Electrical contractors cut grooves for conduit and pipe by hand, with a grinder on a ladder. The work is slow, dusty and hard on the arms, and the groove wanders. They need a wheeled wall chasing machine that one person can push to a wall, set upright, level or slanted, and hold there while it feeds its own cutter along the groove. It must clear a conduit-wide groove in one pass, in brick and concrete, dry or with water that it carries.

It works on building sites, on hard level floors, among grit and slurry. It goes through ordinary doorways, and two people lift it into a van. It plugs into a 220 V, 16 A socket for three flat pins. Users will also hang attachments at the tool, so lift and feed need a reserve.

| Need | Target or limit |
|---|---|
| Yearly volume | 300 |
| Works cost | about €1,200 |
| Parked size | at most 800 mm wide, 1,800 mm high |
| Mass, without water | at most 65 kg |
| Groove in one pass | at least 30 mm wide and 30 mm deep |
| Height of upright grooves | at least 2.9 m |
| Height of level grooves | at least 2.0 m |
| Slanted grooves | 45° and steps between |
| Groove length per setting | at least 900 mm |
| Rate in brick, full groove | 1 m in 5 minutes |
| Power drawn | at most 3,200 W at 220 V |
| Push of the wall on the cutter | 100 N |
| Reserve at the tool | 8 kg |
| Water carried | at least 15 litres |
| Electrical safety | 30 mA residual-current protection; nothing restarts by itself after a power cut |

## Design

**Reaching 2.9 m from a machine that parks under 1.8 m**

The cutter needs a straight guide that turns to the groove's angle, and something that lifts the guide. A groove of 900 mm sets the guide's length. I make the guide frame 1,505 mm long over its plugs, which leaves the carriage 1,057 mm of travel.

A fixed mast that carries the frame's pivot to 2.3 m would be far too tall to park. One telescopic stage with the pivot fixed to it is short enough, but its stroke of 875 mm takes the pivot only from 548 to 1,423 mm. The cutter would then stop at about 2.43 m. So I let a slide climb the inner mast while the inner mast climbs the fixed one. A second rope, from the chassis over a sheave at the inner mast's head to the slide, doubles the travel to 1,750 mm. The pivot reaches 2,298 mm, and the cutter's axis 3.3 m with the frame upright.

At the top of the lift, 441 mm of the inner mast is still inside the channels. It slides there on acetal guides with picked shims behind them, because two weldments never match to half a millimetre.

**What the winch must hold**

I budget 5 kg for the inner mast, 3 for the slide, 10 for the guide frame, 4 for the carriage and 10 for the cutting head. The slide and all it carries count double on the lift. With the 8 kg reserve that is 9.81 × (5 + 2 × 35) = 736 N. A worm gear motor of 35 N m on a 70 mm drum pulls 35 / 0.0365 = 959 N at the rope's middle. A single fall at 90 % gives 863 N, which is little reserve for sticky guides, and lifts the slide at 54 mm/s. Two falls give about 1,700 N, and the mast rises at 13 mm/s. The worm locks itself, and a spring brake backs it. The 3 mm rope breaks at 5.3 kN, 5.5 times the motor's rated pull.

**Turning the frame**

A motor on the swivel would need a large gearbox and would be used once per groove. The cost aim rules it out. The frame turns by hand on a 20 mm pin in a bronze bush. With the frame level, the carriage and head (14 kg at 0.88 m), the frame (10 kg at 0.06 m) and the reserve (8 kg at 1 m) make about 205 N m. Friction alone is a poor way to hold that; I estimate that the lining holds 45 N m. So an 8 mm index pin enters one of 24 holes at 78 mm radius: 205 / 0.078 = 2.6 kN, or 52 MPa in shear. A star knob draws the friction face tight only to take up the play. The holes give upright, level, 45° and steps of 13.5 to 16.5° between. A stop ends the swing after 345°, before the cables wind up. For level cuts a gauge rod, 2,400 mm long with its leg out, props the far end.

**Feeding through slurry**

A leadscrew or rack of over a metre would stand open to grit and cost more than a chain. I use 12.7 mm roller chain on ten-tooth sprockets. An 8 N m worm motor at 12 rpm gives 8 / 0.0205 = 390 N, some 350 N after losses, at 25 mm/s. Upright, the carriage, head and reserve weigh 216 N. The cutter adds 4 N m / 0.0825 m = 48 N. The pivot fills the frame's middle, so the chain runs 57 mm to one side, with its rear run through a window in the pivot's ribs. A short second chain lets the motor sit inside a closed box. The idler's slots take up more than one pitch, so a worn chain can lose a pair of links.

Carriage and slide each run on four flanged acetal rollers, with two bearings in each. The rollers on one side sit in slots that take up the welding error of the rails.

**The head**

Two blades leave a thick rib to chisel out. Five blades of 165 mm at 8 mm pitch, with 4 mm segments, clear 4 × 8 + 4 = 36 mm and leave ribs only 4 mm thick. The shoe stops them 38 mm deep when it lies flat. The head tilts between two slotted cheeks to set the depth and is clamped with the blades at rest. The operator plunges the blades by rolling the trolley.

A 3,000 W universal motor at 18,000 rpm drives the spindle through a 12:45 spiral bevel pair at 4,800 rpm. At 4 N m that is 2 kW at the blades. Laid along the frame, the motor stays narrow beside the blade guard. Its air leaves at the side and underneath, away from the wet guard.

**Materials and processes for 300 a year**

Most of the machine is sawn tube and laser-cut, bent sheet, welded in jigs, because that needs almost no tooling. The chassis is painted S235. The inner mast and guide frame are 304, since rollers and guides would wear paint off. Their 40 × 20 tube has 1 mm walls; 2 mm would nearly double the 6.1 kg of tube, most of it high up.

The gear case is a sand casting: a pattern is affordable at this volume, and a pressure die is not. I pay for moulds only where shape and insulation earn them, in the motor housing and fan. Both are glass-filled nylon. Castors, wheels, gear motors, gears, motor set, blades and controls are bought.

**Leads, assembly and service**

The frame's loom, the cutter's lead and the hose hang in free loops over a hook on the mast. A spare turn of lead and hose is taken off for cuts above two metres. The control box sits behind the mast, with a drained well round the wet drum.

The chassis is welded first, then castors, box and winch are fitted. The inner mast goes in from above with its slide, followed by the upper guides and the ropes. The guide frame is completed on a bench and hung by its pin; then come the head, the water can and the gauge rod. Blades are changed with the guard's lid off and a spanner on the spindle's end.

**Check against the brief**

- Parked size: met. With the frame upright and both lift and carriage down, it is 676 mm over the axles and 1,634 mm to the top of the stowed gauge rod.
- Mass: to be tested. I estimate 49 kg, and the finished weldments may bring it to 56 kg, so the first machine must be weighed.
- Groove: size met with new blades, 36 × 38 mm. Clearing it in one pass isn't shown: if the 4 mm ribs don't break out in a trial, the blades must stand closer.
- Upright reach: met for position, about 3.26 m at the limit switches. Full-depth cutting up there is missed, as explained below.
- Level reach: met, about 2.26 m at the limit switch.
- Slanted grooves: met, in fixed steps.
- Length per setting: met, about 1,030 mm between the limit switches.
- Rate: to be tested. I expect about 5 mm/s in brick, which is 200 s per metre, and half that in concrete.
- Power: about 3,090 W at the rated load, too close to the limit to pass unmeasured. The cutter takes 3,000 W, and feed and pump about 90 W through their supply. The lift is not run during a cut. Overload misses the limit: the cutter can draw up to 22 A, or 4,800 W, until its relay trips after 3 s, and the relay's 15 A setting lets 3,300 W pass lastingly. It must be set to 14 A, and the buyer must say whether the short peak is allowed.
- Wall push of 100 N: missed at the top. I estimate that the slender mast bends some 90 mm at full height, and that the machine tips back from about 2.8 m up even with the operator holding it, and from about 1.5 m up if only the brakes hold it. High cuts must be shallow and slow. For full depth the mast must be deeper from front to back, and castored legs must fold out behind, at least 100 × 3.3 / (49 × 9.81) = 0.69 m from the centre of gravity before any margin.
- Reserve of 8 kg: met by the lift, 736 of 1,700 N, and by the index pin, as even mild steel bears about 135 MPa in shear. The feed needs 264 of 350 N before the shoe's friction, which must be measured. The slide's acetal rollers take 205 / 0.216 = 950 N, still to be checked for creep. Stability is missed with the frame level. With the carriage at the far end and the can empty, the overhang is about 15 kg m beyond the wheels against at most 10 kg m that hold the machine down; without the reserve it is still 9 kg m. The gauge rod must prop the frame first, and near full height that thin rod has no margin for the extra load. A second pair of legs must fold out sideways in front and carry the level frame without the rod, at some loss of reach into corners, and a switch must block the lift until all four are out; their reach is still to be worked out.
- Water: met, a 20 litre can.
- Electrical safety: met by a 30 mA breaker and a self-holding contactor that starts only with cutter, lift and feed at 0.
- Grit, slurry and dust: open. A long wet run must show that motor, chain and rollers survive, and the guard needs a port for a dust extractor before anyone cuts dry.
- Cost: not costed; parts and labour must be priced before release. Stock tube, hand swivel and tilt, chain feed and sand casting serve it.

Two more trade-offs are mine. The operator must roll the machine to plunge, and on free wheels he would then hold the wall's 100 N throughout the cut. So each rear castor has a foot brake, which he treads down once the blades are in. If half the weight stands on these two, they need a friction of 100 / (0.5 × 49 × 9.81) = 0.42, and the transport wheels, which run free 67 mm further back, take more of that load away the higher the cut. The brakes also hold at the floor, while his hands hold 1.26 m up: if he lets go, the machine tips back from about 2.8 - 1.26 = 1.5 m up. The brakes therefore only help him. He keeps pushing at the handle, with the full 100 N in high cuts, and all four legs must be braked too. At the far end of a level frame the wall also turns the machine, with 100 N × 1 m = 100 N m, so a trial on a wet floor must show that the braked wheels don't slip. And a raised mast stands only a slight slope, so it belongs on level floors.

The model below still has the slim mast and a trolley without legs. It can't be released before the braked legs and the lift switch are in it, since the machine could fall on someone, nor before the deeper mast, since full depth at 2.9 m hangs on it. The mast's section is still to be worked out. All of these together must fit into the 9 kg left under the mass limit.

design.py (build123d, millimetres) builds the pieces and their assembly, and ends with product, the parts list, where each made piece names the folder of its shop programs. Its other words: bodies: what moves as one, the first standing still; joins: how the copies of a body hold; joints: a tree, each at 0 in the pose drawn; stops: copies that meet at the end of a range; couples: gears, screws, belts and cables; rolls: how it runs on the floor; cables: drawn only; order: each copy with the way it comes from, and how far; show: about six seconds of the product at work; along: threaded on before the wire is fixed; bends: pressed aside as the other moves; yearly: how many are made in a year; spec: the ratings, loads, sizes and flows of such a product; drives: what moves each axis; tools: tool points with their payload. Part 1 of 5:

FILE: design.py
"""Automatic wall chasing machine: trolley, two-stage mast, swivelling guide frame, chain feed and a five-blade head."""
import math

from build123d import *


# ---- Stock
PLATE, SHEET, PANEL = 3, 2, 0.8  # brackets; pivot plate and blade guard; covers
TUBE_W, TUBE_H = 40, 20  # flat tube of base, inner mast and guide frame
WALL, BRIGHT_WALL = 1.2, 1  # steel and stainless square tube
TUBE_R = 2  # corner radius of all square tubes
PLUG_HEAD = 3
CLEAR = {4: 4.5, 5: 5.5, 6: 6.6, 8: 9}  # clearance holes
PITCH = {3: 0.5, 4: 0.7, 5: 0.8, 6: 1, 8: 1.25, 14: 2, 16: 2}
TAPPING_D, TAPPING_PILOT = 4.2, 3.3
LEAD_IN = 0.5  # chamfer of a seat
CRUSH_D, CRUSH_HOLE = 12, 12.2  # welded in and dressed flush where a bolt clamps through a flat tube

# ---- Trolley
CASTOR_D, CASTOR_W, CASTOR_H, CASTOR_TRAIL = 100, 32, 130, 38
CASTOR_PLATE, CASTOR_HOLES = (64, 92), (46, 72)
FRONT_CASTOR, REAR_CASTOR = (240, -198), (204, 178)
CASTOR_TURN = (-20, 50)  # left and right fork, from straight ahead
LEG_X, LEG_FRONT, LEG_REAR = 225, -244, 262
BASE_Z = CASTOR_H + PLATE
BASE_TOP = BASE_Z + TUBE_H
BASE_HALF = LEG_X - TUBE_W / 2
CAN_BAR_Y, STAY_X = 90, 80
WHEEL_D, WHEEL_W, WHEEL_HUB, WHEEL_X, AXLE_Y, AXLE_D = 250, 76, 80, 288, 245, 16
AXLE_L, AXLE_WALL, AXLE_WASHER = 133, 3, 3
AXLE_GROOVE = WHEEL_X + WHEEL_HUB / 2 + AXLE_WASHER + 0.4 - BASE_HALF
POST, POST_TOP = 25, 862
ARM, ARM_TOP, ARM_FRONT, ARM_REAR = 30, 832, 2, 272
HANDLE_D, HANDLE_R, HANDLE_LEAN = 22, 55, 35
HANDLE_FOOT, HANDLE_KNEE, HANDLE_GRIP, HANDLE_BOLT_Z = 782, 1150, 135, 847  # the grip lies this far beyond the knee
CAN_W, CAN_D, CAN_H, CAN_R, CAN_WALL, CAN_Y, CAN_NECK_X = 300, 170, 470, 22, 1.5, 152, -114
CAN_PLAY, CAN_RIM, CAN_LIP, CAN_LEDGE = 3, 22, 7, 28  # the can's tray
WEBBING_W, WEBBING_T, WEBBING_Z = 25, 1.2, 530
CAN_Z = BASE_TOP + PANEL

# ---- Fixed mast
MAST_HALF, MAST_TOP = 166, 1535
CHANNEL_W, CHANNEL_FLANGE, CHANNEL_T, CHANNEL_CORNER = 32, 24, 1.5, 10
SILL = 20
TOP_BAR_Y = 77
STUB_T, STUB_FRONT = 8, 2 * CHANNEL_T - CHANNEL_W / 2  # flat bar from the channel's web back to the top bar
STUB_HOLE = 10  # room for the head of the liner's upper screw
LUG_GAP, GREEN_LUG_R, GREEN_LUG_H, BRIGHT_LUG_R, BRIGHT_LUG_H = 14, 19, 27, 14, 23
SWITCH_PLATE, SWITCH_PLATE_Y, SWITCH_Z = (32, 105), 5, (502, 1296)
SWITCH_HOLES, SWITCH_HEAD, SWITCH_HEAD_D, WHISKER_Z, WHISKER_L = (21, 56), 42, 18, 17.5, 45
ROD_D, ROD_WALL, ROD_HOLE, ROD_L, ROD_AT = 10, 0.8, 10.5, 1500, (182, -10)
PROP_D, PROP_L, PROP_OUT, CLIP_Z, CLIP_HOLE = 8, 1000, 900, 950, 2.5  # a leg that slides out of the gauge rod
HOOK_D, HOOK_R, HOOK_Y, HOOK_TOP, HOOK_LEGS = 6, 25, 9, 1500, (45, 15)
ARM_X = MAST_HALF + ARM / 2
POST_X = MAST_HALF + ARM + POST / 2
SILL_TOP = BASE_TOP + SILL

# ---- Inner mast, ropes and slide
INNER_HALF, INNER_FOOT, INNER_TOP = 156, 294, 1672
INNER_CLEAR = INNER_HALF - TUBE_W
LIFT_UP, LIFT_DOWN = 800, SILL_TOP + GREEN_LUG_H + GREEN_LUG_R - INNER_FOOT
GUIDE_PLAY, CHANNEL_PLAY, GUIDE_DEPTH, SHOE_L, SHOE_SINK = 0.5, 1, 20, 120, 9  # acetal guides in the channels
SHIM_W, SHIM_T = 18, 1  # behind each guide; picked from 0 to 2 thick to take up the welding error of both masts
GUIDE_WEB = MAST_HALF - CHANNEL_T - INNER_HALF - GUIDE_PLAY - SHIM_T
LINER_L = MAST_TOP - (INNER_FOOT + SHOE_L + LIFT_UP)
LINER_SCREWS, SHOE_SCREWS = (16, LINER_L - 30), (60, 100)  # from the liner's top; from the shoe's foot
ROPE_D, SHEAVE_PITCH_R, SHEAVE_D, SHEAVE_W, SPOOL_D = 3, 18, 44, 11, 37
KEEP_GAP = BRIGHT_LUG_H - SHEAVE_D / 2  # a bar or keeper stands this close to each sheave, so that a slack rope stays in its groove
ROPE_BORE, ROPE_HOLE, BEARING_RELIEF = 3.5, 10, 19  # where a rope is fixed, and where it passes; bore behind a 608 bearing
TACKLE_X, FOOT_SHEAVE_X, EYE_L, STRIKER_Z, STRIKER_X, STRIKER_L = -76, -64, 70, 531, -132, 10
FOOT_SHEAVE_Z = INNER_FOOT + TUBE_R + PLATE + KEEP_GAP + SHEAVE_D / 2
TOP_KEEPER_T = GREEN_LUG_H - KEEP_GAP - SHEAVE_D / 2
ROLLER_TREAD, ROLLER_FLANGE, ROLLER_W, ROLLER_GROOVE = 31.8, 48, 30, 20.4
ROLLER_INSET, ROLLER_SET = 16, 1.5  # axle to the tube that it runs on; the right rollers are set this far either way in slots
SPACER_D, SPACER_BORE, SPACER_L = 12, 8.2, 3.5
B608, B6000, B6001, B6003, B6902 = (8, 22, 7), (10, 26, 8), (12, 28, 8), (17, 35, 10), (15, 28, 7)  # ball bearings: bore, outside, width
PRESS, BEARING_PRESS, PLASTIC_PRESS = 0.03, 0.015, 0.08  # interference of pressed parts, and of a bearing's outer ring in metal (N7) and in acetal
SEAT_608, SLEEVE_L = B608[1] - BEARING_PRESS, ROLLER_W - 2 * B608[2]
PLATE_OFF = ROLLER_W / 2 + SPACER_L  # middle of a rail to the back of the plate that rides on it
PIVOT_Z = 698
SLIDE_W, SLIDE_H, SLIDE_ROLLER_Z, SLIDE_NOTCH, ANCHOR_Z = 250, 268, 108, (64, 45), 62
ANCHOR_D, ANCHOR_L = 12, 26

# ---- Swivel: a pin in a bronze bush; an index plunger carries the frame's weight, and a star knob draws a friction face tight to take up its play
SWIVEL = 28.5  # guide frame from upright
PIN_D, PIN_BODY, PIN_THREAD, BUSH_D, HUB_D, HUB_END, DOUBLER_D = 20, 25, 16, 24, 30, 4, 90
DISC_D, LINING_D, LINING_BORE, LINING_T, BOSS_D = 176, 136, 100, 4, 80
DISC_Y = -PLATE_OFF - PLATE - LINING_T  # friction face
INDEX_R, INDEX_ANGLES = 78, (0, 15, SWIVEL, 45, 90 - SWIVEL, 75)  # holes in each quarter of the disc
STOP_R, STOP_D, STOP_L, STOP_TAB = 95, 10, 12, 14  # a tab on the disc meets a pin in the slide before the cables wind up
SWIVEL_RANGE = (math.degrees(math.asin((STOP_D + STOP_TAB) / STOP_R)) - 180 - SWIVEL, 180 - SWIVEL)
PLUNGER_D, PLUNGER_PITCH, PLUNGER_THREAD, PLUNGER_PIN, PLUNGER_TRAVEL = 16, 1.5, 26, 8, 8
PLUNGER_SEAT, PLUNGER_BOSS, PLUNGER_SPIGOT = DISC_Y + 0.5 + PLUNGER_THREAD, 27, 22
KNOB_D, KNOB_H, KNOB_NUT, KNOB_WASHER, KNOB_TURNS = 80, 42, 24, 3, 1
PIN_END = HUB_END + KNOB_WASHER + KNOB_NUT + KNOB_TURNS * PITCH[PIN_THREAD]

# ---- Guide frame: x across it, y as in the product, z along it from the pivot
FRAME_HALF, FRAME_START, FRAME_END, RAIL_Y = 192, -517, 982, -100
FRAME_CLEAR = FRAME_HALF - TUBE_W
END_BARS = (-495, 960)
NEAR_FACE, FAR_FACE = END_BARS[0] + TUBE_W / 2, END_BARS[1] - TUBE_W / 2
BRIDGE_W, BRIDGE_HALF, BRIDGE_Y = 180, 168, -71  # pivot plate; y of its back
TIE_HOLES, BAR_VENT, SMALL_HOLE = ((63, 64), (75, 64)), (8, -507), 3  # in the pivot plate and in the end bar
RIB_H, RIB_END, RIB_FLAT, RIB_WINDOW = 36, 14, 76, (28, 18)  # ribs behind it
CHAIN_P, CHAIN_ROLLER, CHAIN_INNER, CHAIN_WIDE, CHAIN_H = 12.7, 7.75, 3.3, 10, 10  # ISO 606 size 081
TEETH, TOOTH_W, SPROCKET_D, SPROCKET_HUB = 10, 2.8, 46, 28
SPROCKET_R = CHAIN_P / 2 / math.sin(math.pi / TEETH)
CHAIN_X, SHORT_CHAIN_X, CHAIN_Y, JACK_Z = -57, -34, -78, -436
LONG_PITCHES, SHORT_PITCHES = 105, 5  # between the sprockets
IDLER_Z, FEED_MOTOR_Z = JACK_Z + LONG_PITCHES * CHAIN_P, JACK_Z + SHORT_PITCHES * CHAIN_P
JACK_X = (CHAIN_X + SHORT_CHAIN_X) / 2
FORK_LEG, FORK_FRONT, FORK_BACK = 53, -108, -62
FORK_SLOT = (29, 44)  # takes up more than a pitch, so that a pair of links can come out of a worn chain
DRIVE_X, DRIVE_TOP, DRIVE_FRONT, DRIVE_BACK, DRIVE_T = -8, -312, -108, -31, 1.5
FEED_SHAFT_D, FEED_BOLTS, MOTOR_SPROCKET_L, SET_SCREW_Z = 12, 40, 22, 13
DRIVE_SCREW_Y, DRIVE_SCREWS_X, DRIVE_GLAND, DRIVE_LEAD = -42, (15, 100), (171, -58), (160, -40)
DRAIN_HOLES = ((127, -328), (104, -462), (144, -431))
TRIP_W, TRIP_L, TRIP_FINGER, TRIP_Y = 36, 86, (9, 19), -108  # plate of a feed limit switch
NEAR_TRIP, FAR_TRIP = (-FRAME_CLEAR + TRIP_W / 2, -360), (30, FAR_FACE - TRIP_W / 2)
LEAD_HOLE, LEAD_HOLES = 8, (NEAR_TRIP[0], 120)
HOLDER, HOLDER_L, HOLDER_X, HOLDER_KNOB_X, ROD_STUD = 15, 200, -8, 65, 20
HOLDER_PAD = (20, 6)  # lifts the holder, so that the rod passes the rails' plugs
HOLDER_Z = FAR_FACE + TUBE_W + HOLDER_PAD[1]
LASER_BOX, LASER_Z, LASER_EARS = (90, 24, 56), 978, 54
LASER_STEM = (-11, LASER_Z - END_BARS[1] + LASER_BOX[2] / 2, LASER_BOX[1] / 2)

CARRIAGE_HALF, CARRIAGE_Z, CARRIAGE_ROLLERS = 156, (416, 613), (442, 593)
CARRIAGE_SLOT, CARRIAGE_SLOT_AT = (14, 5), (-85, 447)
CARRIAGE_Y = RAIL_Y - PLATE_OFF - PLATE  # its front
CHAIN_GROOVE = (CHAIN_WIDE + 0.6, CHAIN_H + 0.4)
CHAIN_BLOCK, CHAIN_SCREWS, CHAIN_THREAD, BLOCK_SCREWS = (35, 25, 36), (23, 24), 10, (-10, 10)
CHAIN_BLOCK_Z, CLAMP_T, CLAMP_TOOTH = JACK_Z + 74.5 * CHAIN_P, 4, (TOOTH_W, 4.6, 8)
TILT_Y, TILT_Z, TILT, TILT_IN, TILT_CUT, TILT_OUT = -146, 460, 20, -13, -4, 20  # a stop bolt, set in the slot, ends the outward swing
CHEEK_X, CHEEK_FOOT, CHEEK_BASE, CHEEK_BOLT_X, CHEEK_BOLTS = (-70, 133), 32, 112, -19, (16, 91)
SLOT_R, SLOT_W, SLOT_RIM, SLOT_FROM, SLOT_TO = 147, 8.2, 26, 10, 152
GUARD_ARM_X, GUARD_ARM_Z, GUARD_ARM_Y, GUARD_ARM_BOLTS = (-35, 95), (535, 738), -144, (-10, 70)
GUARD_X, GUARD_Z, GUARD_RISE, GUARD_T = (-78, 128), (712, 736, 761, 898, 945), 24, 1

# ---- Head: z along the motor, x along the spindle, origin where their axes cross
HEAD_X, HINGE = 30, (98, -238)  # y and z of the tilt axis
CRADLE_Z, CRADLE_WALL = (-252, -78), 12
CRADLE_WINDOW, CRADLE_WINDOW_X, CRADLE_WINDOW_Z = (80, 48), 43, -196  # beside the pads; the web stays whole round the head's bolt
CLAMP_ANGLE = SLOT_FROM - TILT_IN - TILT
CLAMP = (HINGE[0] - SLOT_R * math.sin(math.radians(CLAMP_ANGLE)), HINGE[1] + SLOT_R * math.cos(math.radians(CLAMP_ANGLE)))
CRADLE_X = (CHEEK_X[0] - HEAD_X, CHEEK_X[1] - PLATE - HEAD_X)
SOCK_D, SOCK_T, SOCK_Z = 140, 2, (-318, -135)  # splash sleeve
SOCK_SEAM, SOCK_WRAP = -120, 359  # angle of its seam, and of the sheet on both sides of it
SOCK_SCREWS, SOCK_SCREW_Z, SOCK_GRIP = (65, 115), -150, 5.6  # under the motor
PAD_D, PAD_T, PAD_PRESS, PADS_Z = 20, 4, 1, (-225, -183)  # rubber pads under the motor press the sleeve in, onto the housing's rib
WEB_Y = SOCK_D / 2 + PAD_T - PAD_PRESS
HEAD_BUSH_D = 16
TILT_STOP_ANGLE = TILT + TILT_OUT + math.degrees(math.asin((HINGE[0] - WEB_Y + HEAD_BUSH_D / 2) / SLOT_R))
STRAP_W, STRAP_Z, STRAP_BOLT_X, STRAP_HALF, STRAP_WRAP, STRAP_FLAT, STRAP_R = 25, -204, 77, 90, 42, 10, 6
MODULE, PINION_TEETH, WHEEL_TEETH, FACE, SHIFT, SPIRAL = 1.5, 12, 45, 10, 0.35, 35  # spiral bevel pair
WHEEL_SEAT, PINION_PILOT, PINION_THREAD = 18, 3, 8
CASE_D, CASE_FACE, CASE_RIM, CASE_FLOOR, POCKET_D, WHEEL_ROOM, LOBE_D, LOBES = 82, -17, 66, -12, 69, 72, 14, (42, 80)
DRAFT, CAST_STOCK, SEAT_STOCK, CORED = 1.5, 2, 1.6, 19  # the pinion's way is cored
NECK_D, WEB, CAST_WALL, BOSS_6003 = 34, (68, 52), 5, 42  # the webs join tub and bell on both sides of the neck
FLANK_BOSS, FLANK_RIB, FLANK_RIBS_Z = (14, 58, -58), (7, 8, 48), (-75, -89)  # boss: diameter, height, z; ribs: thickness, depth, height
BELL_D, BELL_BORE, BELL_Z, BELL_RIM, BELL_FRONT, BELL_FLAT = 128, 104, -135, 18, -100, 62.5
MOTOR_BOLT_R, MOTOR_BOLTS = 58, (45, 135, 225, 315)
HEAD_EARTH, EARTH_THREAD, EARTH_ROOM = 147, 10, 10  # angle and depth of the earth screw, and its opening in the housing's flange
OUTLET_W, OUTLETS_Z, SIDE_OUTLET, UNDER_OUTLET, OUTLET_FROM = 8, (-124, -113), 56, (12, 33), 36  # cooling air leaves round the fan, away from the wet hood
COVER_T, COVER_PILOT, COVER_BOSS, COVER_BOSS_H, COVER_BLANK, COVER_RELIEF = 8, 73, 44, 22, 110, 22
COVER_EDGE = (1.5, 5.5)  # how far it stands inside the case's outline, and the radius beside its lobes
SEAL = (17, 30, 5)  # flush with the hood face; the hood's back holds it in
PINION_BACK, PINION_BORE, PINION_BORE_END, PINION_RELIEF = -42, 23, -25, (27, -54)
FRONT_BEARING_Z, MIDDLE_BEARING_Z, BEARING_FLOAT = PINION_BACK - B6000[2], -105, 1
MIDDLE_SEAT_Z = MIDDLE_BEARING_Z + B6902[2] + BEARING_FLOAT  # the front bearing locates the rotor; the other two float in their seats
CIRCLIP_T, CIRCLIP_GROOVE, WAVE_WASHER = 1.2, (27.2, 1.3), (25.6, 21.4, 0.3, 1.4)  # DIN 472; washer: outside, bore, sheet, fitted height
COVER_THREAD, HOOD_THREAD, MOTOR_THREAD, PILOT_DEPTH, SPIGOT_DEPTH, BELL_FLOOR = 14, 12, 14, 4, 4, -107  # depths of threads and seats
STATOR_D, STATOR_BORE, STATOR_Z, STATOR_BOLT_X, STATOR_TURN = 95, 56, (-222, -159), 42, 45
FAN_D, FAN_Z, FAN_BLADES, FAN_SEAT, FAN_BORE, BAFFLE_EYE = 90, (-130, -110), 14, 17.1, 17, 58
SHAFT_D, SHOULDER_D, WINDING_L, COMMUTATOR_D, COMMUTATOR_BORE, BRUSH_Z, REAR_BEARING_Z = 20, 12.5, 22, 36, 17, -260, -286
MOULD_WALL, MOULD_DRAFT, HOUSING_FLANGE, SPIGOT_L, SKIRT_L, TAIL_BORE = 3, 0.6, 4, 3, 22, 88  # motor housing
HOUSING_END = REAR_BEARING_Z - WAVE_WASHER[3] - MOULD_WALL
SPIGOT_D, REAR_BOSS_H, MOULD_STOCK = BELL_BORE - 0.2, 10, 0.6  # spigot, stator seat and bearing seat are machined in one set-up, out of this much stock on their diameters
RIB_ANGLES, BRUSH_WALL_X, BRUSH_POCKET = (22, 90, 158, 202, 270, 338), 31, 32
INLET_R, EARTH_INLET = (24, 36.5), 142  # the earth core leaves the housing by the outer inlet at this angle
INLET_D, INLETS = 10, {INLET_R[0]: range(-210, 60, 30), INLET_R[1]: (124, EARTH_INLET, 251, 269, 287, 305, 323)}  # angles on two radii
BRUSH_HOLDER_D, BRUSH_SEAT, REAR_SEAT = 22, 22.2, B6000[1]
GRIP_Y = 29.3  # a gland grips the lead here; its nut is trapped between bearing boss and wall
ARBOR_THREAD, ARBOR_SHOULDER, ARBOR_TIP, COLLAR_X, KEY = 14, -20, -77, (26, 30), (5, 16, 13)  # key: width, length, middle
KEYWAY, KEYSEAT = 2.3, 3  # depths in hub and shaft, DIN 6885
ARBOR_FLATS = (10, 5)  # a spanner holds the spindle here while the blades are changed
BLADE_D, BLADE_BORE, BLADE_T, SEGMENT_W, BLADE_PITCH, BLADES = 165, 22.23, 2, 4, 8, 5  # groove 36 wide
FLANGE_D, FLANGE_T, OUTER_FLANGE_T, FLANGE_RECESS = 44, 4, 7, (23, 4)
STACK_END = ARBOR_SHOULDER - FLANGE_T - (BLADES - 1) * BLADE_PITCH - BLADE_T
HOOD_R, HOOD_W, HOOD_FROM, HOOD_TO, PILLAR_R, PILLAR_ANGLES = 96, 60, 100, -122, 88.5, (70, 0, -70)  # angles from +y toward +z
HOOD_OUTER = CASE_FACE - SHEET - HOOD_W
SOLE_Y, SOLE_LEAN, SOLE_Z, SOLE_RIGHT, SOLE_SLOT, SOLE_FLANGE, SOLE_SCREWS = -45.5, 11, (-136, 6), 35, (-63, -16, -72), 26, (-12, -56)
SOLE_HOLES = ((-124, 18), (-124, -4), (-4, -71))  # z and x
BAIL_D, BAIL_R, BAIL_H, BAIL_L, BAIL_AT, BAIL_TURN = 4, 6, 11, 50, (-22, 26), 76  # wire grip on the hood's lid
COCK_X, COCK_ANGLE, NOZZLE_D, NOZZLE_L, NOZZLE_R, NOZZLE_FLOOR, COCK_THREAD, COCK_DEPTH = -68, -108, 16, 19, 85, 2, 10, 10
SPRAY_D, SPRAY_WALL, SPRAY_R, JET_D = 6, 1, 90.5, 1.5  # a pipe across the blades
SPRAY_X = (COCK_X + COCK_THREAD / 2, CASE_FACE - SHEET)
BLADES_X = [ARBOR_SHOULDER - FLANGE_T - BLADE_T / 2 - k * BLADE_PITCH for k in range(BLADES)]

# ---- Control box: origin at the middle of its lower front edge
BOX_W, BOX_D, BOX_H, BOX_Y = 388, 160, 276, 110
TRAY_T, TRAY_RIM, LID_RIM, BOX_R = 1, 24, 14, 1
BOX_SCREWS_Y, DOOR_SCREWS_Z, DOOR_RIM = (28, 112), (60, 220), 16
TRAY_SCREWS, WINCH_BAR_Y, WINCH_BOLTS_X, WINCH_T = (22, 138), 58, (-76, -116), 4
DRUM_X, DRUM_Y, DRUM_Z, DRUM_D, DRUM_FLANGE, DRUM_L, DRUM_RIM = -60, 33, 60, 70, 88, 44, 3  # the rope leaves in front of the shell, within 1.5 degrees of square
WINCH_FACE, WINCH_SHAFT_D, WINCH_SCREWS = -51, 14, 44
WINDOW_X, WINDOW_Z = (-116, -56), (26, 94)
WELL_LEFT, WELL_BACK, WELL_TOP, WELL_FOOT, WELL_SEAM, WELL_SCREWS = -142, 80, 108, 18, 0.5, ((-125, 91), (-70, 91))  # parts the wet drum from the electrics
WELL_DRAINS, DRAIN_D, VENT, VENT_Y = ((-135, 12), (-135, 28)), 6, (38, 4), 112
GLANDS_X, GLAND_Y, GLAND_D = (35, 70, 105, 140), 20, 20
PSU, PSU_AT, PSU_HOLES = (215, 115, 30), (-65, 92), (150, 50)
BOARD, BOARD_AT, BOARD_LIFT = (150, 90, 1.6), (-105, 215), 10
BOARD_HOLES_AT = [(x, y) for x in (-70, 0, 70) for y in (-40, 40)]
BOARD_PLUG_Y, SPEED_PLUG_Y = -35, 27.5
BOARD_PLUGS = {**{plug: (x, BOARD_PLUG_Y) for plug, x in (("J1", -56), ("J5", -40), ("J2", -26), ("J6", -12), ("J7", 12), ("J3", 26), ("J8", 40), ("J4", 56))},
               "RV1": (-11, SPEED_PLUG_Y), "RV2": (41, SPEED_PLUG_Y), "J11": (0, -1), "J12": (62, -10)}
RAIL_AT, RAIL_L, RAIL_SCREWS, RAIL_LIFT, RAIL_OPENING = (120, 90), 120, 106, 60, (91, 46)  # five modules to DIN 43880 look out through the door
OVERLOAD_X, CONTACTOR_X, BREAKER_X = (RAIL_AT[0] + x for x in (-36, -9, 27))
FLAP, FLAP_HINGE = (97, 58), (32, 22)
CONTROLS_X, CONTROLS_Z, CONTROL_D = (0, 38, 76, 114, 160), 215, 22  # lift, feed, main, cutter, stop
SPEEDS_Z, POT_BUSH, POT_TAB = 170, 7, 7.8  # speed knobs under the selectors of lift and feed
EARTH_AT, DOOR_EARTH = (110, 120), (170, 36)

LOW = (Align.CENTER, Align.CENTER, Align.MIN)
HIGH = (Align.CENTER, Align.CENTER, Align.MAX)


# ---- Features that many pieces share
def polar(r, angle):
    return r * math.cos(math.radians(angle)), r * math.sin(math.radians(angle))


def block(x, y, z):
    """A box between two values on each axis."""
    return Solid.make_box(x[1] - x[0], y[1] - y[0], z[1] - z[0], Plane((x[0], y[0], z[0])))


def rod(d, start, way, length):
    return Solid.make_cylinder(d / 2, length, Plane(start, z_dir=way))


def drill(d, points, way, depth):
    """Holes from each point along a direction."""
    add([rod(d, p, way, depth) for p in points], mode=Mode.SUBTRACT)


def grid(a, b):
    return [(i * a / 2, k * b / 2) for i in (-1, 1) for k in (-1, 1)]


def tube(w, h, length, wall=WALL):
    """Square tube along z from 0."""
    with BuildPart() as part:
        with BuildSketch():
            RectangleRounded(w, h, TUBE_R)
            RectangleRounded(w - 2 * wall, h - 2 * wall, TUBE_R - wall, mode=Mode.SUBTRACT)
        extrude(amount=length)
    return part.part


def ring(outside, bore, length, z=0):
    with BuildPart() as part:
        with BuildSketch(Plane.XY.offset(z)):
            Circle(outside / 2)
            Circle(bore / 2, mode=Mode.SUBTRACT)
        extrude(amount=length)
    return part.part


def turned(*outline):
    """A body of revolution about z through (diameter, z) corners; a third number chamfers that corner."""
    with BuildPart() as part:
        with BuildSketch(Plane.XZ) as half:
            with BuildLine():
                Polyline([(p[0] / 2, p[1]) for p in outline], close=True)
            make_face()
            for d, z, size in (p for p in outline if len(p) > 2):
                chamfer(half.vertices().sort_by_distance((d / 2, z, 0))[0], size)
        revolve(axis=Axis.Z)
    return part.part


def folded(plane, corners, t, span, radius=None):
    """Bent sheet whose middle runs through the corners, drawn on a plane and extruded over the span."""
    with BuildPart() as part:
        with BuildSketch(plane.offset(span[0])):
            with BuildLine():
                FilletPolyline(corners, radius=(radius or t) + t / 2)
            trace(line_width=t)
        extrude(amount=span[1] - span[0], dir=plane.z_dir)
    return part.part


ZX = Plane(origin=(0, 0, 0), x_dir=(0, 0, 1), z_dir=(0, 1, 0))  # sketch (z, x), extrude along y


# ---- Trolley and fixed mast
def make_leg():
    """Along z from its front end, +x outward, +y up or down alike."""
    with BuildPart() as leg:
        add(tube(TUBE_W, TUBE_H, LEG_REAR - LEG_FRONT))
        for (x, y), side in ((FRONT_CASTOR, -1), (REAR_CASTOR, 1)):
            drill(CRUSH_HOLE, [(x + side * CASTOR_HOLES[0] / 2 - LEG_X, -TUBE_H, y + k * CASTOR_HOLES[1] / 2 - LEG_FRONT) for k in (-1, 1)], (0, 1, 0), 2 * TUBE_H)
    return leg.part


def make_crush_tube():
    return ring(CRUSH_D, CLEAR[8], TUBE_H)


def make_front_bar():
    with BuildPart() as bar:
        add(tube(TUBE_W, TUBE_H, 2 * BASE_HALF))
        drill(ROD_HOLE, [(ROD_AT[1], 0, BASE_HALF + ROD_AT[0])], (0, 1, 0), TUBE_H)  # the gauge rod stands here
    return bar.part


def make_rear_bar():
    return tube(TUBE_W, TUBE_H, 2 * BASE_HALF)


def make_can_bar():
    return tube(SILL, SILL, 2 * BASE_HALF)


def make_can_stay():
    return tube(SILL, SILL, CAN_BAR_Y - (SILL + TUBE_W) / 2)


def make_can_tray():
    """A ledge and a rim round the can's foot."""
    x, y = (size / 2 + CAN_PLAY for size in (CAN_W, CAN_D))
    with BuildPart() as tray:
        add(pan((-x, x), (-y, y), PANEL, CAN_RIM, CAN_LIP))
        with BuildSketch():
            RectangleRounded(CAN_W - 2 * CAN_LEDGE, CAN_D - 2 * CAN_LEDGE, CAN_R)
        extrude(amount=PANEL, mode=Mode.SUBTRACT)
    return tray.part


def make_sill():
    return tube(SILL, SILL, 2 * (MAST_HALF - CHANNEL_T))


def make_castor_pad():
    with BuildPart() as pad:
        with BuildSketch():
            RectangleRounded(CASTOR_PLATE[0] + 4, CASTOR_PLATE[1], 5)
            with Locations(grid(*CASTOR_HOLES)):
                Circle(CLEAR[8] / 2, mode=Mode.SUBTRACT)
        extrude(amount=PLATE)
    return pad.part


def make_channel():
    """Web's outer face on x = 0, open toward -x."""
    length, side, web = MAST_TOP - BASE_TOP, CHANNEL_W / 2 - CHANNEL_T / 2, -CHANNEL_T / 2
    with BuildPart() as channel:
        add(folded(Plane.XY, [(-CHANNEL_FLANGE, -side), (web, -side), (web, side), (-CHANNEL_FLANGE, side)], CHANNEL_T, (0, length)))
        fillet(channel.edges().filter_by(Axis.Y).group_by(Axis.Z)[-1].group_by(Axis.X)[0], CHANNEL_CORNER)
        drill(CLEAR[4], [(0, 0, length - z) for z in LINER_SCREWS], (-1, 0, 0), CHANNEL_T)
    return channel.part


def make_post():
    """+x is its outer face."""
    with BuildPart() as post:
        add(tube(POST, POST, POST_TOP - BASE_TOP))
        drill(CLEAR[6], [(0, -POST, HANDLE_BOLT_Z - BASE_TOP)], (0, 1, 0), 2 * POST)
        drill(TAPPING_PILOT, [(0, 0, WEBBING_Z - BASE_TOP)], (1, 0, 0), POST)  # the can's strap
    return post.part


def make_arm():
    """Carries the control box and ties mast and post together; along z from its front end, +y up."""
    with BuildPart() as arm:
        add(tube(ARM, ARM, ARM_REAR - ARM_FRONT))
        drill(TAPPING_PILOT, [(0, 0, BOX_Y + y - ARM_FRONT) for y in TRAY_SCREWS], (0, 1, 0), ARM)
    return arm.part


def make_winch_bar():
    with BuildPart() as bar:  # takes the rope's pull under the box
        add(tube(TUBE_W, TUBE_H, 2 * MAST_HALF))
        drill(CRUSH_HOLE, [(0, -TUBE_H, MAST_HALF + x) for x in WINCH_BOLTS_X], (0, 1, 0), 2 * TUBE_H)
    return bar.part


def make_top_stub():
    """Laps the channel's web and closes the top bar's end; TIG welded all round, with the arc on the stub. Along z from its front end, +y up."""
    with BuildPart() as stub:
        with BuildSketch():
            Rectangle(STUB_T, ARM)
        extrude(amount=TOP_BAR_Y + ARM / 2 - STUB_FRONT)
        drill(STUB_HOLE, [(-STUB_T / 2, ARM / 2 - LINER_SCREWS[0], -STUB_FRONT)], (1, 0, 0), STUB_T)
    return stub.part


def make_top_bar():
    with BuildPart() as bar:
        add(tube(ARM, ARM, 2 * MAST_HALF))
        drill(SMALL_HOLE, [(0, 0, MAST_HALF)], (0, -1, 0), ARM)  # vent for welding, underneath
    return bar.part


def lug(foot, radius, height, middle=0):
    """Stands on y = 0 with its foot about x = middle, its bolt hole at the height."""
    with BuildPart() as part:
        with BuildSketch():
            with Locations((0, height)):
                Circle(radius)
            Polygon((middle - foot / 2, 0), (middle + foot / 2, 0), (radius, height), (-radius, height), align=None)
            with Locations((0, height)):
                Circle(8.4 / 2, mode=Mode.SUBTRACT)
        extrude(amount=PLATE)
    return part.part


def make_green_lug():
    return lug(ARM, GREEN_LUG_R, GREEN_LUG_H)


def make_bright_lug():
    return lug(2 * BRIGHT_LUG_R, BRIGHT_LUG_R, BRIGHT_LUG_H)


def make_foot_lug():
    """Carries the whole lift; its foot spans the foot bar's face from corner to corner."""
    return lug(TUBE_W, BRIGHT_LUG_R, BRIGHT_LUG_H, INNER_FOOT + TUBE_W / 2 - FOOT_SHEAVE_Z)


def rope_keeper(length, t):
    """As wide as the gap between a sheave's lugs; along y from 0."""
    with BuildPart() as part:
        with BuildSketch():
            Rectangle(LUG_GAP, length, align=(Align.CENTER, Align.MIN))
        extrude(amount=t)
    return part.part


def make_top_keeper():
    return rope_keeper(ARM - 2 * TUBE_R, TOP_KEEPER_T)


def make_foot_keeper():
    return rope_keeper(BRIGHT_LUG_H + 10, PLATE)


def make_switch_plate():
    with BuildPart() as plate:
        with BuildSketch() as outline:
            Rectangle(*SWITCH_PLATE)
            fillet(outline.vertices().group_by(Axis.X)[0], 5)
            with Locations(grid(*SWITCH_HOLES)):
                Circle(CLEAR[4] / 2, mode=Mode.SUBTRACT)
        extrude(amount=PLATE)
    return plate.part


def make_rod_eye():
    """Welded to the channel's web along x = 0."""
    reach = ROD_AT[0] - MAST_HALF
    with BuildPart() as eye:
        with BuildSketch() as outline:
            with Locations((0, ROD_AT[1] + 4)):
                Rectangle(reach + 12, 28, align=(Align.MIN, Align.CENTER))
            fillet(outline.vertices().group_by(Axis.X)[-1], 5)
            with Locations((reach, ROD_AT[1])):
                Circle(ROD_HOLE / 2, mode=Mode.SUBTRACT)
        extrude(amount=PLATE)
    return eye.part


def make_gauge_rod():
    """A clip through one of the cross holes holds its leg in or out."""
    with BuildPart() as gauge:
        add(ring(ROD_D, ROD_D - 2 * ROD_WALL, ROD_L))
        drill(CLIP_HOLE, [(0, -ROD_D, z) for z in (CLIP_Z, CLIP_Z - PROP_OUT)], (0, 1, 0), 2 * ROD_D)
    return gauge.part


def make_rod_leg():
    """Drawn out, it makes the rod 2,400 long: enough to prop the level frame at the top of the lift."""
    with BuildPart() as leg:
        add(ring(PROP_D, PROP_D - 2 * BRIGHT_WALL, PROP_L))
        drill(CLIP_HOLE, [(0, -PROP_D, CLIP_Z)], (0, 1, 0), 2 * PROP_D)
    return leg.part


def make_cable_hook():
    """Hangs from the origin and turns up toward +x."""
    with BuildPart() as hook:
        with BuildLine(Plane.XZ) as path:
            Line((0, 0), (0, -HOOK_LEGS[0]))
            bow = CenterArc((HOOK_R, -HOOK_LEGS[0]), HOOK_R, 180, 180)
            Line(bow @ 1, (2 * HOOK_R, HOOK_LEGS[1] - HOOK_LEGS[0]))
        with BuildSketch():
            Circle(HOOK_D / 2)
        sweep(path=path.line)
    return hook.part


def make_handle():
    """Its legs stand on z = 0 and lean back above the knee."""
    knee, back, up = HANDLE_KNEE - HANDLE_FOOT, *polar(HANDLE_GRIP, 90 - HANDLE_LEAN)
    corners = [(0, 0), (0, knee), (back, knee + up)]
    with BuildPart() as handle:
        with BuildLine() as path:
            FilletPolyline([(-POST_X, *p) for p in corners] + [(POST_X, *p) for p in corners[::-1]], radius=HANDLE_R)
        with BuildSketch():
            with Locations((-POST_X, 0)):
                Circle(HANDLE_D / 2)
                Circle(HANDLE_D / 2 - WALL, mode=Mode.SUBTRACT)
        sweep(path=path.line)
        drill(CLEAR[6], [(x, -HANDLE_D, HANDLE_BOLT_Z - HANDLE_FOOT) for x in (-POST_X, POST_X)], (0, 1, 0), 2 * HANDLE_D)
    return handle.part


def make_axle():
    """A stub of thick tube, welded under the leg; groove for a DIN 6799 size 12 clip."""
    bore, back = AXLE_D - 2 * AXLE_WALL, AXLE_GROOVE + 1.5
    return turned((bore, 0), (AXLE_D, 0), (AXLE_D, AXLE_GROOVE), (12, AXLE_GROOVE), (12, back), (AXLE_D, back), (AXLE_D, AXLE_L, 1), (bore, AXLE_L))


# ---- Inner mast, sheaves, rollers and slide
def make_mast_rail():
    """+x is its outer face."""
    with BuildPart() as rail:
        add(tube(TUBE_W, TUBE_H, INNER_TOP - INNER_FOOT, BRIGHT_WALL))
        drill(TAPPING_PILOT, [(0, 0, z) for z in SHOE_SCREWS], (1, 0, 0), TUBE_W)
    return rail.part


def make_mast_head_bar():
    return tube(TUBE_W, TUBE_H, 2 * INNER_CLEAR, BRIGHT_WALL)


def make_mast_foot_bar():
    with BuildPart() as bar:
        add(tube(TUBE_W, TUBE_H, 2 * INNER_CLEAR, BRIGHT_WALL))
        drill(ROPE_HOLE, [(-TUBE_W, 0, INNER_CLEAR + SHEAVE_PITCH_R)], (1, 0, 0), 2 * TUBE_W)  # the slide's rope passes here
    return bar.part


def make_striker():
    with BuildPart() as striker:  # trips the lift's limit switches
        with BuildSketch() as outline:
            Rectangle(STRIKER_L, 20, align=Align.MIN)
            fillet(outline.vertices().group_by(Axis.Y)[-1], 2)
        extrude(amount=PLATE)
    return striker.part


def guide_section():
    """Corners of the acetal U: its floor on x = 0, its back toward +x."""
    inside, outside, corner = (TUBE_H + GUIDE_PLAY) / 2, (CHANNEL_W - CHANNEL_PLAY) / 2 - CHANNEL_T, CHANNEL_T
    half = [(0, inside), (GUIDE_WEB - GUIDE_DEPTH, inside), (GUIDE_WEB - GUIDE_DEPTH, outside), (GUIDE_WEB - corner, outside), (GUIDE_WEB, outside - corner)]
    return half + [(x, -y) for x, y in half[::-1]]


def guide(length):
    with BuildPart() as part:
        with BuildSketch():
            Polygon(guide_section()[::-1], align=None)
        extrude(amount=length, dir=(0, 0, 1))
    return part.part


def make_guide_shoe():
    with BuildPart() as shoe:
        add(guide(SHOE_L))
        drill(CLEAR[4], [(0, 0, z) for z in SHOE_SCREWS], (1, 0, 0), GUIDE_WEB)
        drill(SHOE_SINK, [(PLATE, 0, z) for z in SHOE_SCREWS], (1, 0, 0), GUIDE_WEB)
    return shoe.part


def make_guide_liner():
    with BuildPart() as liner:  # its lower end stops the lift
        add(guide(LINER_L))
        drill(4, [(0, 0, LINER_L - z) for z in LINER_SCREWS], (1, 0, 0), GUIDE_WEB)
    return liner.part


def shim(length, screws):
    """On x = 0, along z."""
    with BuildPart() as part:
        with BuildSketch(Plane.YZ):
            Rectangle(SHIM_W, length, align=(Align.CENTER, Align.MIN))
            with Locations([(0, z) for z in screws]):
                Circle(CLEAR[4] / 2, mode=Mode.SUBTRACT)
        extrude(amount=SHIM_T)
    return part.part


def make_shoe_shim():
    return shim(SHOE_L, SHOE_SCREWS)


def make_liner_shim():
    return shim(LINER_L, [LINER_L - z for z in LINER_SCREWS])


def make_sheave():
    """About its middle; a 608 bearing is pressed against the shoulder."""
    half, seat = SHEAVE_W / 2, B608[2] / 2
    with BuildPart() as sheave:
        add(turned((BEARING_RELIEF, -half), (SHEAVE_D, -half, 0.5), (SHEAVE_D, half, 0.5), (SEAT_608, half, 0.5), (SEAT_608, -seat), (BEARING_RELIEF, -seat)))
        with BuildSketch(Plane.XZ):
            with Locations((SHEAVE_PITCH_R - ROPE_D / 2 + 4, 0)):
                SlotOverall(8, ROPE_D + 1)
        revolve(axis=Axis.Z, mode=Mode.SUBTRACT)
    return sheave.part


def make_rope_spool():
    """The slide's rope is wound tight on it, and its bolt clamps it between the lugs. A second one is the thimble of the winch rope's eye."""
    half, core = LUG_GAP / 2, 2 * SHEAVE_PITCH_R - ROPE_D - 0.2
    with BuildPart() as spool:
        add(turned((SPACER_BORE, -half), (SPOOL_D, -half), (SPOOL_D, 2 - half), (core, 2 - half), (core, half - 2), (SPOOL_D, half - 2), (SPOOL_D, half), (SPACER_BORE, half)))
        drill(ROPE_BORE, [(10, -SPOOL_D, 0)], (0, 1, 0), 2 * SPOOL_D)
    return spool.part


def bearing_bore(d=SEAT_608):
    """Inside of a roller or sprocket: a seat for a 608 bearing at each end."""
    half, seat = ROLLER_W / 2, SLEEVE_L / 2
    return (d, half, 0.4), (d, seat), (BEARING_RELIEF, seat), (BEARING_RELIEF, -seat), (d, -seat), (d, -half, 0.4)


def make_roller():
    half, groove = ROLLER_W / 2, ROLLER_GROOVE / 2
    return turned((ROLLER_FLANGE, -half, 1), (ROLLER_FLANGE, -groove), (ROLLER_TREAD, -groove), (ROLLER_TREAD, groove), (ROLLER_FLANGE, groove), (ROLLER_FLANGE, half, 1), *bearing_bore(B608[1] - PLASTIC_PRESS))


def make_spacer():
    return ring(SPACER_D, SPACER_BORE, SPACER_L)


def make_sleeve():
    return ring(SPACER_D, SPACER_BORE, SLEEVE_L)


def roller_holes(x, levels):
    """Round holes on the left, and slots on the right that take up the rails' welding error."""
    with BuildSketch() as holes:
        with Locations([(-x, z) for z in levels]):
            Circle(SPACER_BORE / 2)
        with Locations([(x, z) for z in levels]):
            SlotCenterToCenter(2 * ROLLER_SET, SPACER_BORE)
    return holes.sketch


def make_slide_plate():
    with BuildPart() as plate:
        with BuildSketch() as outline:
            Rectangle(SLIDE_W, SLIDE_H)
            with Locations((0, SLIDE_H / 2)):
                Rectangle(SLIDE_NOTCH[0], 2 * SLIDE_NOTCH[1], mode=Mode.SUBTRACT)
            fillet(outline.vertices(), 6)
            Circle(HUB_D / 2 - 1, mode=Mode.SUBTRACT)
            with Locations((INDEX_R, 0)):
                Circle(PLUNGER_SPIGOT / 2, mode=Mode.SUBTRACT)
            with Locations((-STOP_R, 0)):
                Circle((STOP_D + 0.2) / 2, mode=Mode.SUBTRACT)
            add(roller_holes(INNER_CLEAR - ROLLER_INSET, (-SLIDE_ROLLER_Z, SLIDE_ROLLER_Z)), mode=Mode.SUBTRACT)
        extrude(amount=PLATE)
    return plate.part


def make_slide_hub(stock=0):
    """Its shoulder lies on the plate's back at z = 0; the stock in its bore is reamed out after welding."""
    bore = BUSH_D - stock
    return turned((bore, -PLATE), (HUB_D - 2.2, -PLATE), (HUB_D - 2.2, 0), (HUB_D, 0), (HUB_D, HUB_END + PLATE_OFF, 0.5), (bore, HUB_END + PLATE_OFF, 0.4 + stock / 2))


def make_slide_doubler():
    return ring(DOUBLER_D, HUB_D + 0.3, PLATE)  # spreads the star knob's pull


def make_plunger_boss():
    """Its shoulder lies on the plate's back at z = 0; tapped M16 x 1.5."""
    top, spigot = PLUNGER_SEAT + PLATE_OFF, PLUNGER_SPIGOT - 0.2
    return turned((PLUNGER_D, -PLATE), (spigot, -PLATE), (spigot, 0), (PLUNGER_BOSS, 0), (PLUNGER_BOSS, top, 0.5), (PLUNGER_D, top))


def make_swivel_stop():
    return turned((0, 0), (STOP_D, 0), (STOP_D, STOP_L, 1), (0, STOP_L))


def make_swivel_bush():
    length = HUB_END + PLATE_OFF + PLATE - 0.5
    return turned((PIN_D, 0, 0.4), (BUSH_D + 0.04, 0, 0.4), (BUSH_D + 0.04, length), (PIN_D, length, 0.4))


def make_rope_anchor():
    with BuildPart() as anchor:  # the rope's swaged stop hangs under the cross hole
        add(turned((0, 0), (ANCHOR_D, 0), (ANCHOR_D, ANCHOR_L, 1), (0, ANCHOR_L)))
        drill(ROPE_BORE, [(0, -ANCHOR_D, PLATE_OFF)], (0, 1, 0), 2 * ANCHOR_D)
    return anchor.part


# ---- Guide frame
def make_frame_rail():
    return tube(TUBE_W, TUBE_H, FRAME_END - FRAME_START, BRIGHT_WALL)


def make_frame_end_bar():
    with BuildPart() as bar:
        add(tube(TUBE_W, TUBE_H, 2 * FRAME_CLEAR, BRIGHT_WALL))
        drill(LEAD_HOLE, [(0, 0, FRAME_CLEAR + x) for x in LEAD_HOLES], (-1, 0, 0), TUBE_W)  # the limit switch's lead runs inside the bar
        drill(SMALL_HOLE, [(END_BARS[0] - BAR_VENT[1], 0, FRAME_CLEAR + BAR_VENT[0])], (0, -1, 0), TUBE_H)  # drains it
    return bar.part


def make_frame_laser_bar():
    with BuildPart() as bar:
        add(tube(TUBE_W, TUBE_H, 2 * FRAME_CLEAR, BRIGHT_WALL))
        drill(TAPPING_PILOT, [(0, 0, FRAME_CLEAR + x) for x in (-LASER_EARS, LASER_EARS)], (0, -1, 0), TUBE_H)
    return bar.part


def make_pivot_plate():
    """A shallow U behind the rails, so that the carriage's rollers pass; its back on y = 0."""
    side, web, tip = BRIDGE_HALF - SHEET / 2, -SHEET / 2, RAIL_Y + TUBE_H / 2 - BRIDGE_Y
    with BuildPart() as plate:
        add(folded(Plane.XY, [(-side, tip), (-side, web), (side, web), (side, tip)], SHEET, (-BRIDGE_W / 2, BRIDGE_W / 2)))
        drill(PIN_D + 0.2, [(0, 0, 0)], (0, -1, 0), SHEET)
        drill(SMALL_HOLE, [(x, 0, z) for x, z in TIE_HOLES], (0, -1, 0), SHEET)
    return plate.part


def make_pivot_boss():
    return ring(BOSS_D, PIN_D + 0.2, SHEET)


def make_pivot_hub():
    return ring(BOSS_D, BOSS_D - 2 * SHEET, DISC_Y - PLATE - BRIDGE_Y)  # joins pivot plate and disc


def make_pivot_rib():
    """Stands on the pivot plate's back at y = 0, beside the hub; the chain's rear run passes its window."""
    end = BRIDGE_HALF - 2 * SHEET
    with BuildPart() as rib:
        with BuildSketch():
            Polygon((-end, 0), (end, 0), (end, RIB_END), (RIB_FLAT, RIB_H), (-RIB_FLAT, RIB_H), (-end, RIB_END), align=None)
            with Locations((CHAIN_X, CHAIN_Y + SPROCKET_R - BRIDGE_Y)):
                RectangleRounded(*RIB_WINDOW, 4, mode=Mode.SUBTRACT)
        extrude(amount=SHEET)
    return rib.part


def make_swivel_disc():
    with BuildPart() as disc:
        add(ring(DISC_D, PIN_D + 0.2, PLATE))
        add(block((INDEX_R, STOP_R + STOP_D / 2), (STOP_D / 2, STOP_D / 2 + STOP_TAB), (0, PLATE)))
        drill(PLUNGER_PIN + 0.2, [(*polar(INDEX_R, quarter + angle), 0) for quarter in range(0, 360, 90) for angle in INDEX_ANGLES], (0, 0, 1), PLATE)
    return disc.part


def make_pivot_pin():
    """Along z, which is the product's y."""
    nose, shoulder, relief, d = BRIDGE_Y - 2 * SHEET - 1.5, DISC_Y - PLATE, HUB_END - 1.5, PIN_D - 0.1
    return turned((0, nose), (d, nose, 1), (d, BRIDGE_Y), (PIN_BODY, BRIDGE_Y), (PIN_BODY, shoulder), (d, shoulder), (d, relief, 0.5), (13, relief), (13, relief + 4),
                  (PIN_THREAD, relief + 4), (PIN_THREAD, PIN_END, 1.3), (6, PIN_END), (6, PIN_END - 15), (0, PIN_END - 15))


def make_chain_fork():
    """Its back on z = 0, the sprocket's axis over y = 0; the slots tension the chain."""
    side = PLATE_OFF + PLATE / 2
    with BuildPart() as fork:
        add(folded(ZX, [(FORK_LEG, -side), (PLATE / 2, -side), (PLATE / 2, side), (FORK_LEG, side)], PLATE, (FORK_FRONT - CHAIN_Y, FORK_BACK - CHAIN_Y)))
        fillet(fork.edges().filter_by(Axis.X).group_by(Axis.Z)[-1], 10)
        with BuildSketch(Plane.YZ):
            with Locations((0, sum(FORK_SLOT) / 2)):
                SlotCenterToCenter(FORK_SLOT[1] - FORK_SLOT[0], SPACER_BORE, rotation=90)
        extrude(amount=2 * side, both=True, mode=Mode.SUBTRACT)
    return fork.part


def tooth_outline():
    """Sprocket teeth, with a gap at each roller of the chain as it lies."""
    with BuildSketch() as teeth:
        Circle(SPROCKET_D / 2)
        with PolarLocations(SPROCKET_R, TEETH, 90):
            Circle(CHAIN_ROLLER / 2 + 0.2, mode=Mode.SUBTRACT)
            flank = polar(CHAIN_ROLLER / 2 + 0.2, 125)
            far = (flank[0] + polar(8, 35)[0], flank[1] + polar(8, 35)[1])
            Polygon((flank[0], -flank[1]), (far[0], -far[1]), far, flank, align=None, mode=Mode.SUBTRACT)
    return teeth.sketch


def sprocket_blank(rows):
    rims = [p for z in rows for p in ((SPROCKET_HUB, z - TOOTH_W / 2), (SPROCKET_D, z - TOOTH_W / 2), (SPROCKET_D, z + TOOTH_W / 2), (SPROCKET_HUB, z + TOOTH_W / 2))]
    return turned((SPROCKET_HUB, -ROLLER_W / 2), *rims, (SPROCKET_HUB, ROLLER_W / 2), *bearing_bore())


def toothed(blank):
    with BuildPart() as part:
        add(blank)
        extrude(tooth_outline(), amount=ROLLER_W, both=True, mode=Mode.INTERSECT)
    return part.part


def make_double_sprocket():
    return toothed(sprocket_blank((CHAIN_X - JACK_X, SHORT_CHAIN_X - JACK_X)))


def make_idler_sprocket():
    return toothed(sprocket_blank((0,)))

def motor_sprocket_blank():
    half, end = TOOTH_W / 2, MOTOR_SPROCKET_L - TOOTH_W / 2
    return turned((FEED_SHAFT_D, -half, 0.4), (SPROCKET_D, -half), (SPROCKET_D, half), (SPROCKET_HUB, half), (SPROCKET_HUB, end, 0.5), (FEED_SHAFT_D, end, 0.4))


def make_motor_sprocket():
    with BuildPart() as sprocket:
        add(toothed(motor_sprocket_blank()))
        drill(6, [(0, 0, SET_SCREW_Z)], (0, 1, 0), SPROCKET_HUB)  # set screw on the shaft's flat
    return sprocket.part


def make_drive_box():
    """Front, motor wall and top wall; the rail and the end bar close its other sides. In the guide frame's axes."""
    half, inset = DRIVE_T / 2, 2 * DRIVE_T + 1
    with BuildPart() as box:
        add(folded(Plane.XY, [(DRIVE_X + half, DRIVE_BACK), (DRIVE_X + half, DRIVE_FRONT + half), (FRAME_CLEAR, DRIVE_FRONT + half)], DRIVE_T, (NEAR_FACE, DRIVE_TOP - inset)))
        add(folded(Plane.YZ, [(DRIVE_BACK, DRIVE_TOP - half), (DRIVE_FRONT + half, DRIVE_TOP - half), (DRIVE_FRONT + half, NEAR_FACE)], DRIVE_T, (DRIVE_X + inset, FRAME_CLEAR)))
        drill(18, [(DRIVE_X, CHAIN_Y, FEED_MOTOR_Z)], (1, 0, 0), DRIVE_T)
        drill(CLEAR[5], [(DRIVE_X, CHAIN_Y + y, FEED_MOTOR_Z + z) for y, z in grid(FEED_BOLTS, FEED_BOLTS)], (1, 0, 0), DRIVE_T)
        drill(CLEAR[4], [(x, DRIVE_SCREW_Y, DRIVE_TOP) for x in DRIVE_SCREWS_X], (0, 0, -1), DRIVE_T)
        drill(4, [(x, DRIVE_FRONT, z) for x, z in DRAIN_HOLES], (0, 1, 0), DRIVE_T)
    return box.part


def make_drive_lid():
    """Closes the drive box from behind; the loom's gland stands behind the rail."""
    half, back, top, side, inset = TRAY_T / 2, DRIVE_BACK + 2, DRIVE_TOP - DRIVE_T, FRAME_HALF - 1, 2 * TRAY_T + 1
    edge = RAIL_Y + TUBE_H / 2 + 2
    with BuildPart() as lid:
        add(folded(Plane.YZ, [(DRIVE_GLAND[1] - 18, top - half), (back, top - half), (back, NEAR_FACE + half), (edge, NEAR_FACE + half)], TRAY_T, (DRIVE_X + 2, side - inset)))
        add(folded(Plane.XY, [(side - 2 * inset, back), (side - half, back), (side - half, edge)], TRAY_T, (NEAR_FACE + inset, top - inset)))
        drill(TAPPING_PILOT, [(x, DRIVE_SCREW_Y, top) for x in DRIVE_SCREWS_X], (0, 0, -1), TRAY_T)
        drill(GLAND_D + 0.2, [(*DRIVE_GLAND, top)], (0, 0, -1), TRAY_T)
        drill(LEAD_HOLE, [(*DRIVE_LEAD, top)], (0, 0, -1), TRAY_T)  # the far limit switch's lead
    return lid.part


def make_trip_plate():
    """Carries a feed limit switch; its finger stops the carriage's roller."""
    with BuildPart() as plate:
        with BuildSketch() as outline:
            with Locations((0, -2)):
                Rectangle(TRIP_W, TRIP_L - 4)
            fillet(outline.vertices().group_by(Axis.X)[0], 5)
            with Locations((TRIP_W / 2, TRIP_L / 2 - 4)):
                Rectangle(TRIP_FINGER[0], TRIP_FINGER[1] + 4, align=(Align.MAX, Align.MIN))
            with Locations(grid(*SWITCH_HOLES)):
                Circle(CLEAR[4] / 2, mode=Mode.SUBTRACT)
        extrude(amount=PLATE)
    return plate.part


def make_rod_holder():
    """Clamps the gauge rod, which props the frame's far end on the floor for level cuts; knob holes toward +x."""
    with BuildPart() as holder:
        add(tube(HOLDER, HOLDER, HOLDER_L, BRIGHT_WALL))
        drill(CLEAR[6], [(0, 0, HOLDER_L / 2 - HOLDER_X + x) for x in (-HOLDER_KNOB_X, HOLDER_KNOB_X)], (1, 0, 0), HOLDER)
    return holder.part


def make_holder_pad():
    with BuildPart() as pad:
        Box(HOLDER_PAD[1], HOLDER, HOLDER_PAD[0])
    return pad.part


# ---- Carriage and cradle
def make_carriage_plate():
    """Its y is the guide frame's z."""
    with BuildPart() as plate:
        with BuildSketch():
            with Locations((0, sum(CARRIAGE_Z) / 2)):
                RectangleRounded(2 * CARRIAGE_HALF, CARRIAGE_Z[1] - CARRIAGE_Z[0], 4)
            with Locations((HEAD_X + 2, CARRIAGE_Z[0] + 64)):
                RectangleRounded(124, 84, 12, mode=Mode.SUBTRACT)  # slurry falls through
            with Locations(CARRIAGE_SLOT_AT):
                RectangleRounded(*CARRIAGE_SLOT, 1, mode=Mode.SUBTRACT)
            add(roller_holes(FRAME_CLEAR - ROLLER_INSET, CARRIAGE_ROLLERS), mode=Mode.SUBTRACT)
            with Locations([(x + CHEEK_BOLT_X, TILT_Z + z) for x in CHEEK_X for z in CHEEK_BOLTS]):
                Circle(CLEAR[8] / 2, mode=Mode.SUBTRACT)
            with Locations([(CHAIN_X, CHAIN_BLOCK_Z + z) for z in BLOCK_SCREWS] + [(x, GUARD_ARM_Z[0] + 14) for x in GUARD_ARM_BOLTS]):
                Circle(CLEAR[5] / 2, mode=Mode.SUBTRACT)
        extrude(amount=PLATE)
    return plate.part


def make_chain_block():
    """Stands on the carriage's back; its groove keeps the chain on the clamp's teeth."""
    with BuildPart() as part:
        Box(CHAIN_BLOCK[0], CHAIN_BLOCK[2], CHAIN_BLOCK[1], align=LOW)
        with Locations((0, 0, CHAIN_BLOCK[1])):
            Box(CHAIN_GROOVE[0], CHAIN_BLOCK[2], CHAIN_GROOVE[1], align=HIGH, mode=Mode.SUBTRACT)
        drill(5, [(x, y, CHAIN_BLOCK[1]) for x, y in grid(*CHAIN_SCREWS)], (0, 0, -1), CHAIN_THREAD)  # tapped M5: clamp
        drill(5, [(0, y, 0) for y in BLOCK_SCREWS], (0, 0, 1), CHAIN_BLOCK[1])  # tapped M5: carriage
    return part.part


def clamp_teeth():
    with BuildSketch() as teeth:
        with GridLocations(1, CHAIN_P, 1, 3):
            RectangleRounded(*CLAMP_TOOTH[:2], 0.5)
    return teeth.sketch


def make_chain_clamp():
    """Lies on the block at z = 0; three teeth stand between the chain's rollers and take its pull."""
    with BuildPart() as clamp:
        Box(CHAIN_BLOCK[0], CHAIN_BLOCK[2], CLAMP_T, align=LOW)
        extrude(clamp_teeth(), amount=-CLAMP_TOOTH[2])
        drill(CLEAR[5], [(x, y, 0) for x, y in grid(*CHAIN_SCREWS)], (0, 0, 1), CLAMP_T)
    return clamp.part


def make_cheek():
    """Origin on the tilt axis; the slot follows the curved edge, the foot points to -x."""
    sole = CARRIAGE_Y - TILT_Y
    root = sole - 2 * PLATE
    nose, crest, tail = [(-y, z) for z, y in (polar(SLOT_R, a) for a in (SLOT_FROM, 90, SLOT_TO))]
    with BuildPart() as cheek:
        with BuildSketch(Plane.YZ):
            with BuildLine():
                Polyline((2, -18), (10, 0), (root, 0), (root, CHEEK_BASE), (8, CHEEK_BASE), nose)
                arc = ThreePointArc(nose, crest, tail)
                ThreePointArc(tail, (-38, -62), (2, -18))
            make_face()
            SlotArc(arc, SLOT_RIM)
            SlotArc(arc, SLOT_W, mode=Mode.SUBTRACT)
            Circle(SPACER_D / 2 + 0.1, mode=Mode.SUBTRACT)  # turns on a spacer
        extrude(amount=PLATE, dir=(-1, 0, 0))
        add(folded(Plane.XY, [(-PLATE / 2, root - 5), (-PLATE / 2, sole - PLATE / 2), (-CHEEK_FOOT, sole - PLATE / 2)], PLATE, (0, CHEEK_BASE)))
        drill(CLEAR[8], [(CHEEK_BOLT_X, sole, z) for z in CHEEK_BOLTS], (0, -1, 0), PLATE)
    return cheek.part


def make_guard_arm():
    """Steps out from the carriage, to pass over the laser. In the guide frame's axes."""
    low, high, step = CARRIAGE_Y - SHEET / 2, GUARD_ARM_Y - SHEET / 2, GUARD_ARM_Z[0] + 32
    with BuildPart() as arm:
        add(folded(Plane.YZ, [(low, GUARD_ARM_Z[0]), (low, step), (high, step + low - high), (high, GUARD_ARM_Z[1])], SHEET, GUARD_ARM_X))
        drill(CLEAR[5], [(x, CARRIAGE_Y, GUARD_ARM_Z[0] + 14) for x in GUARD_ARM_BOLTS], (0, -1, 0), SHEET)
        drill(CLEAR[4], [(x, GUARD_ARM_Y, GUARD_Z[0] + 10) for x in GUARD_ARM_BOLTS], (0, -1, 0), SHEET)
    return arm.part
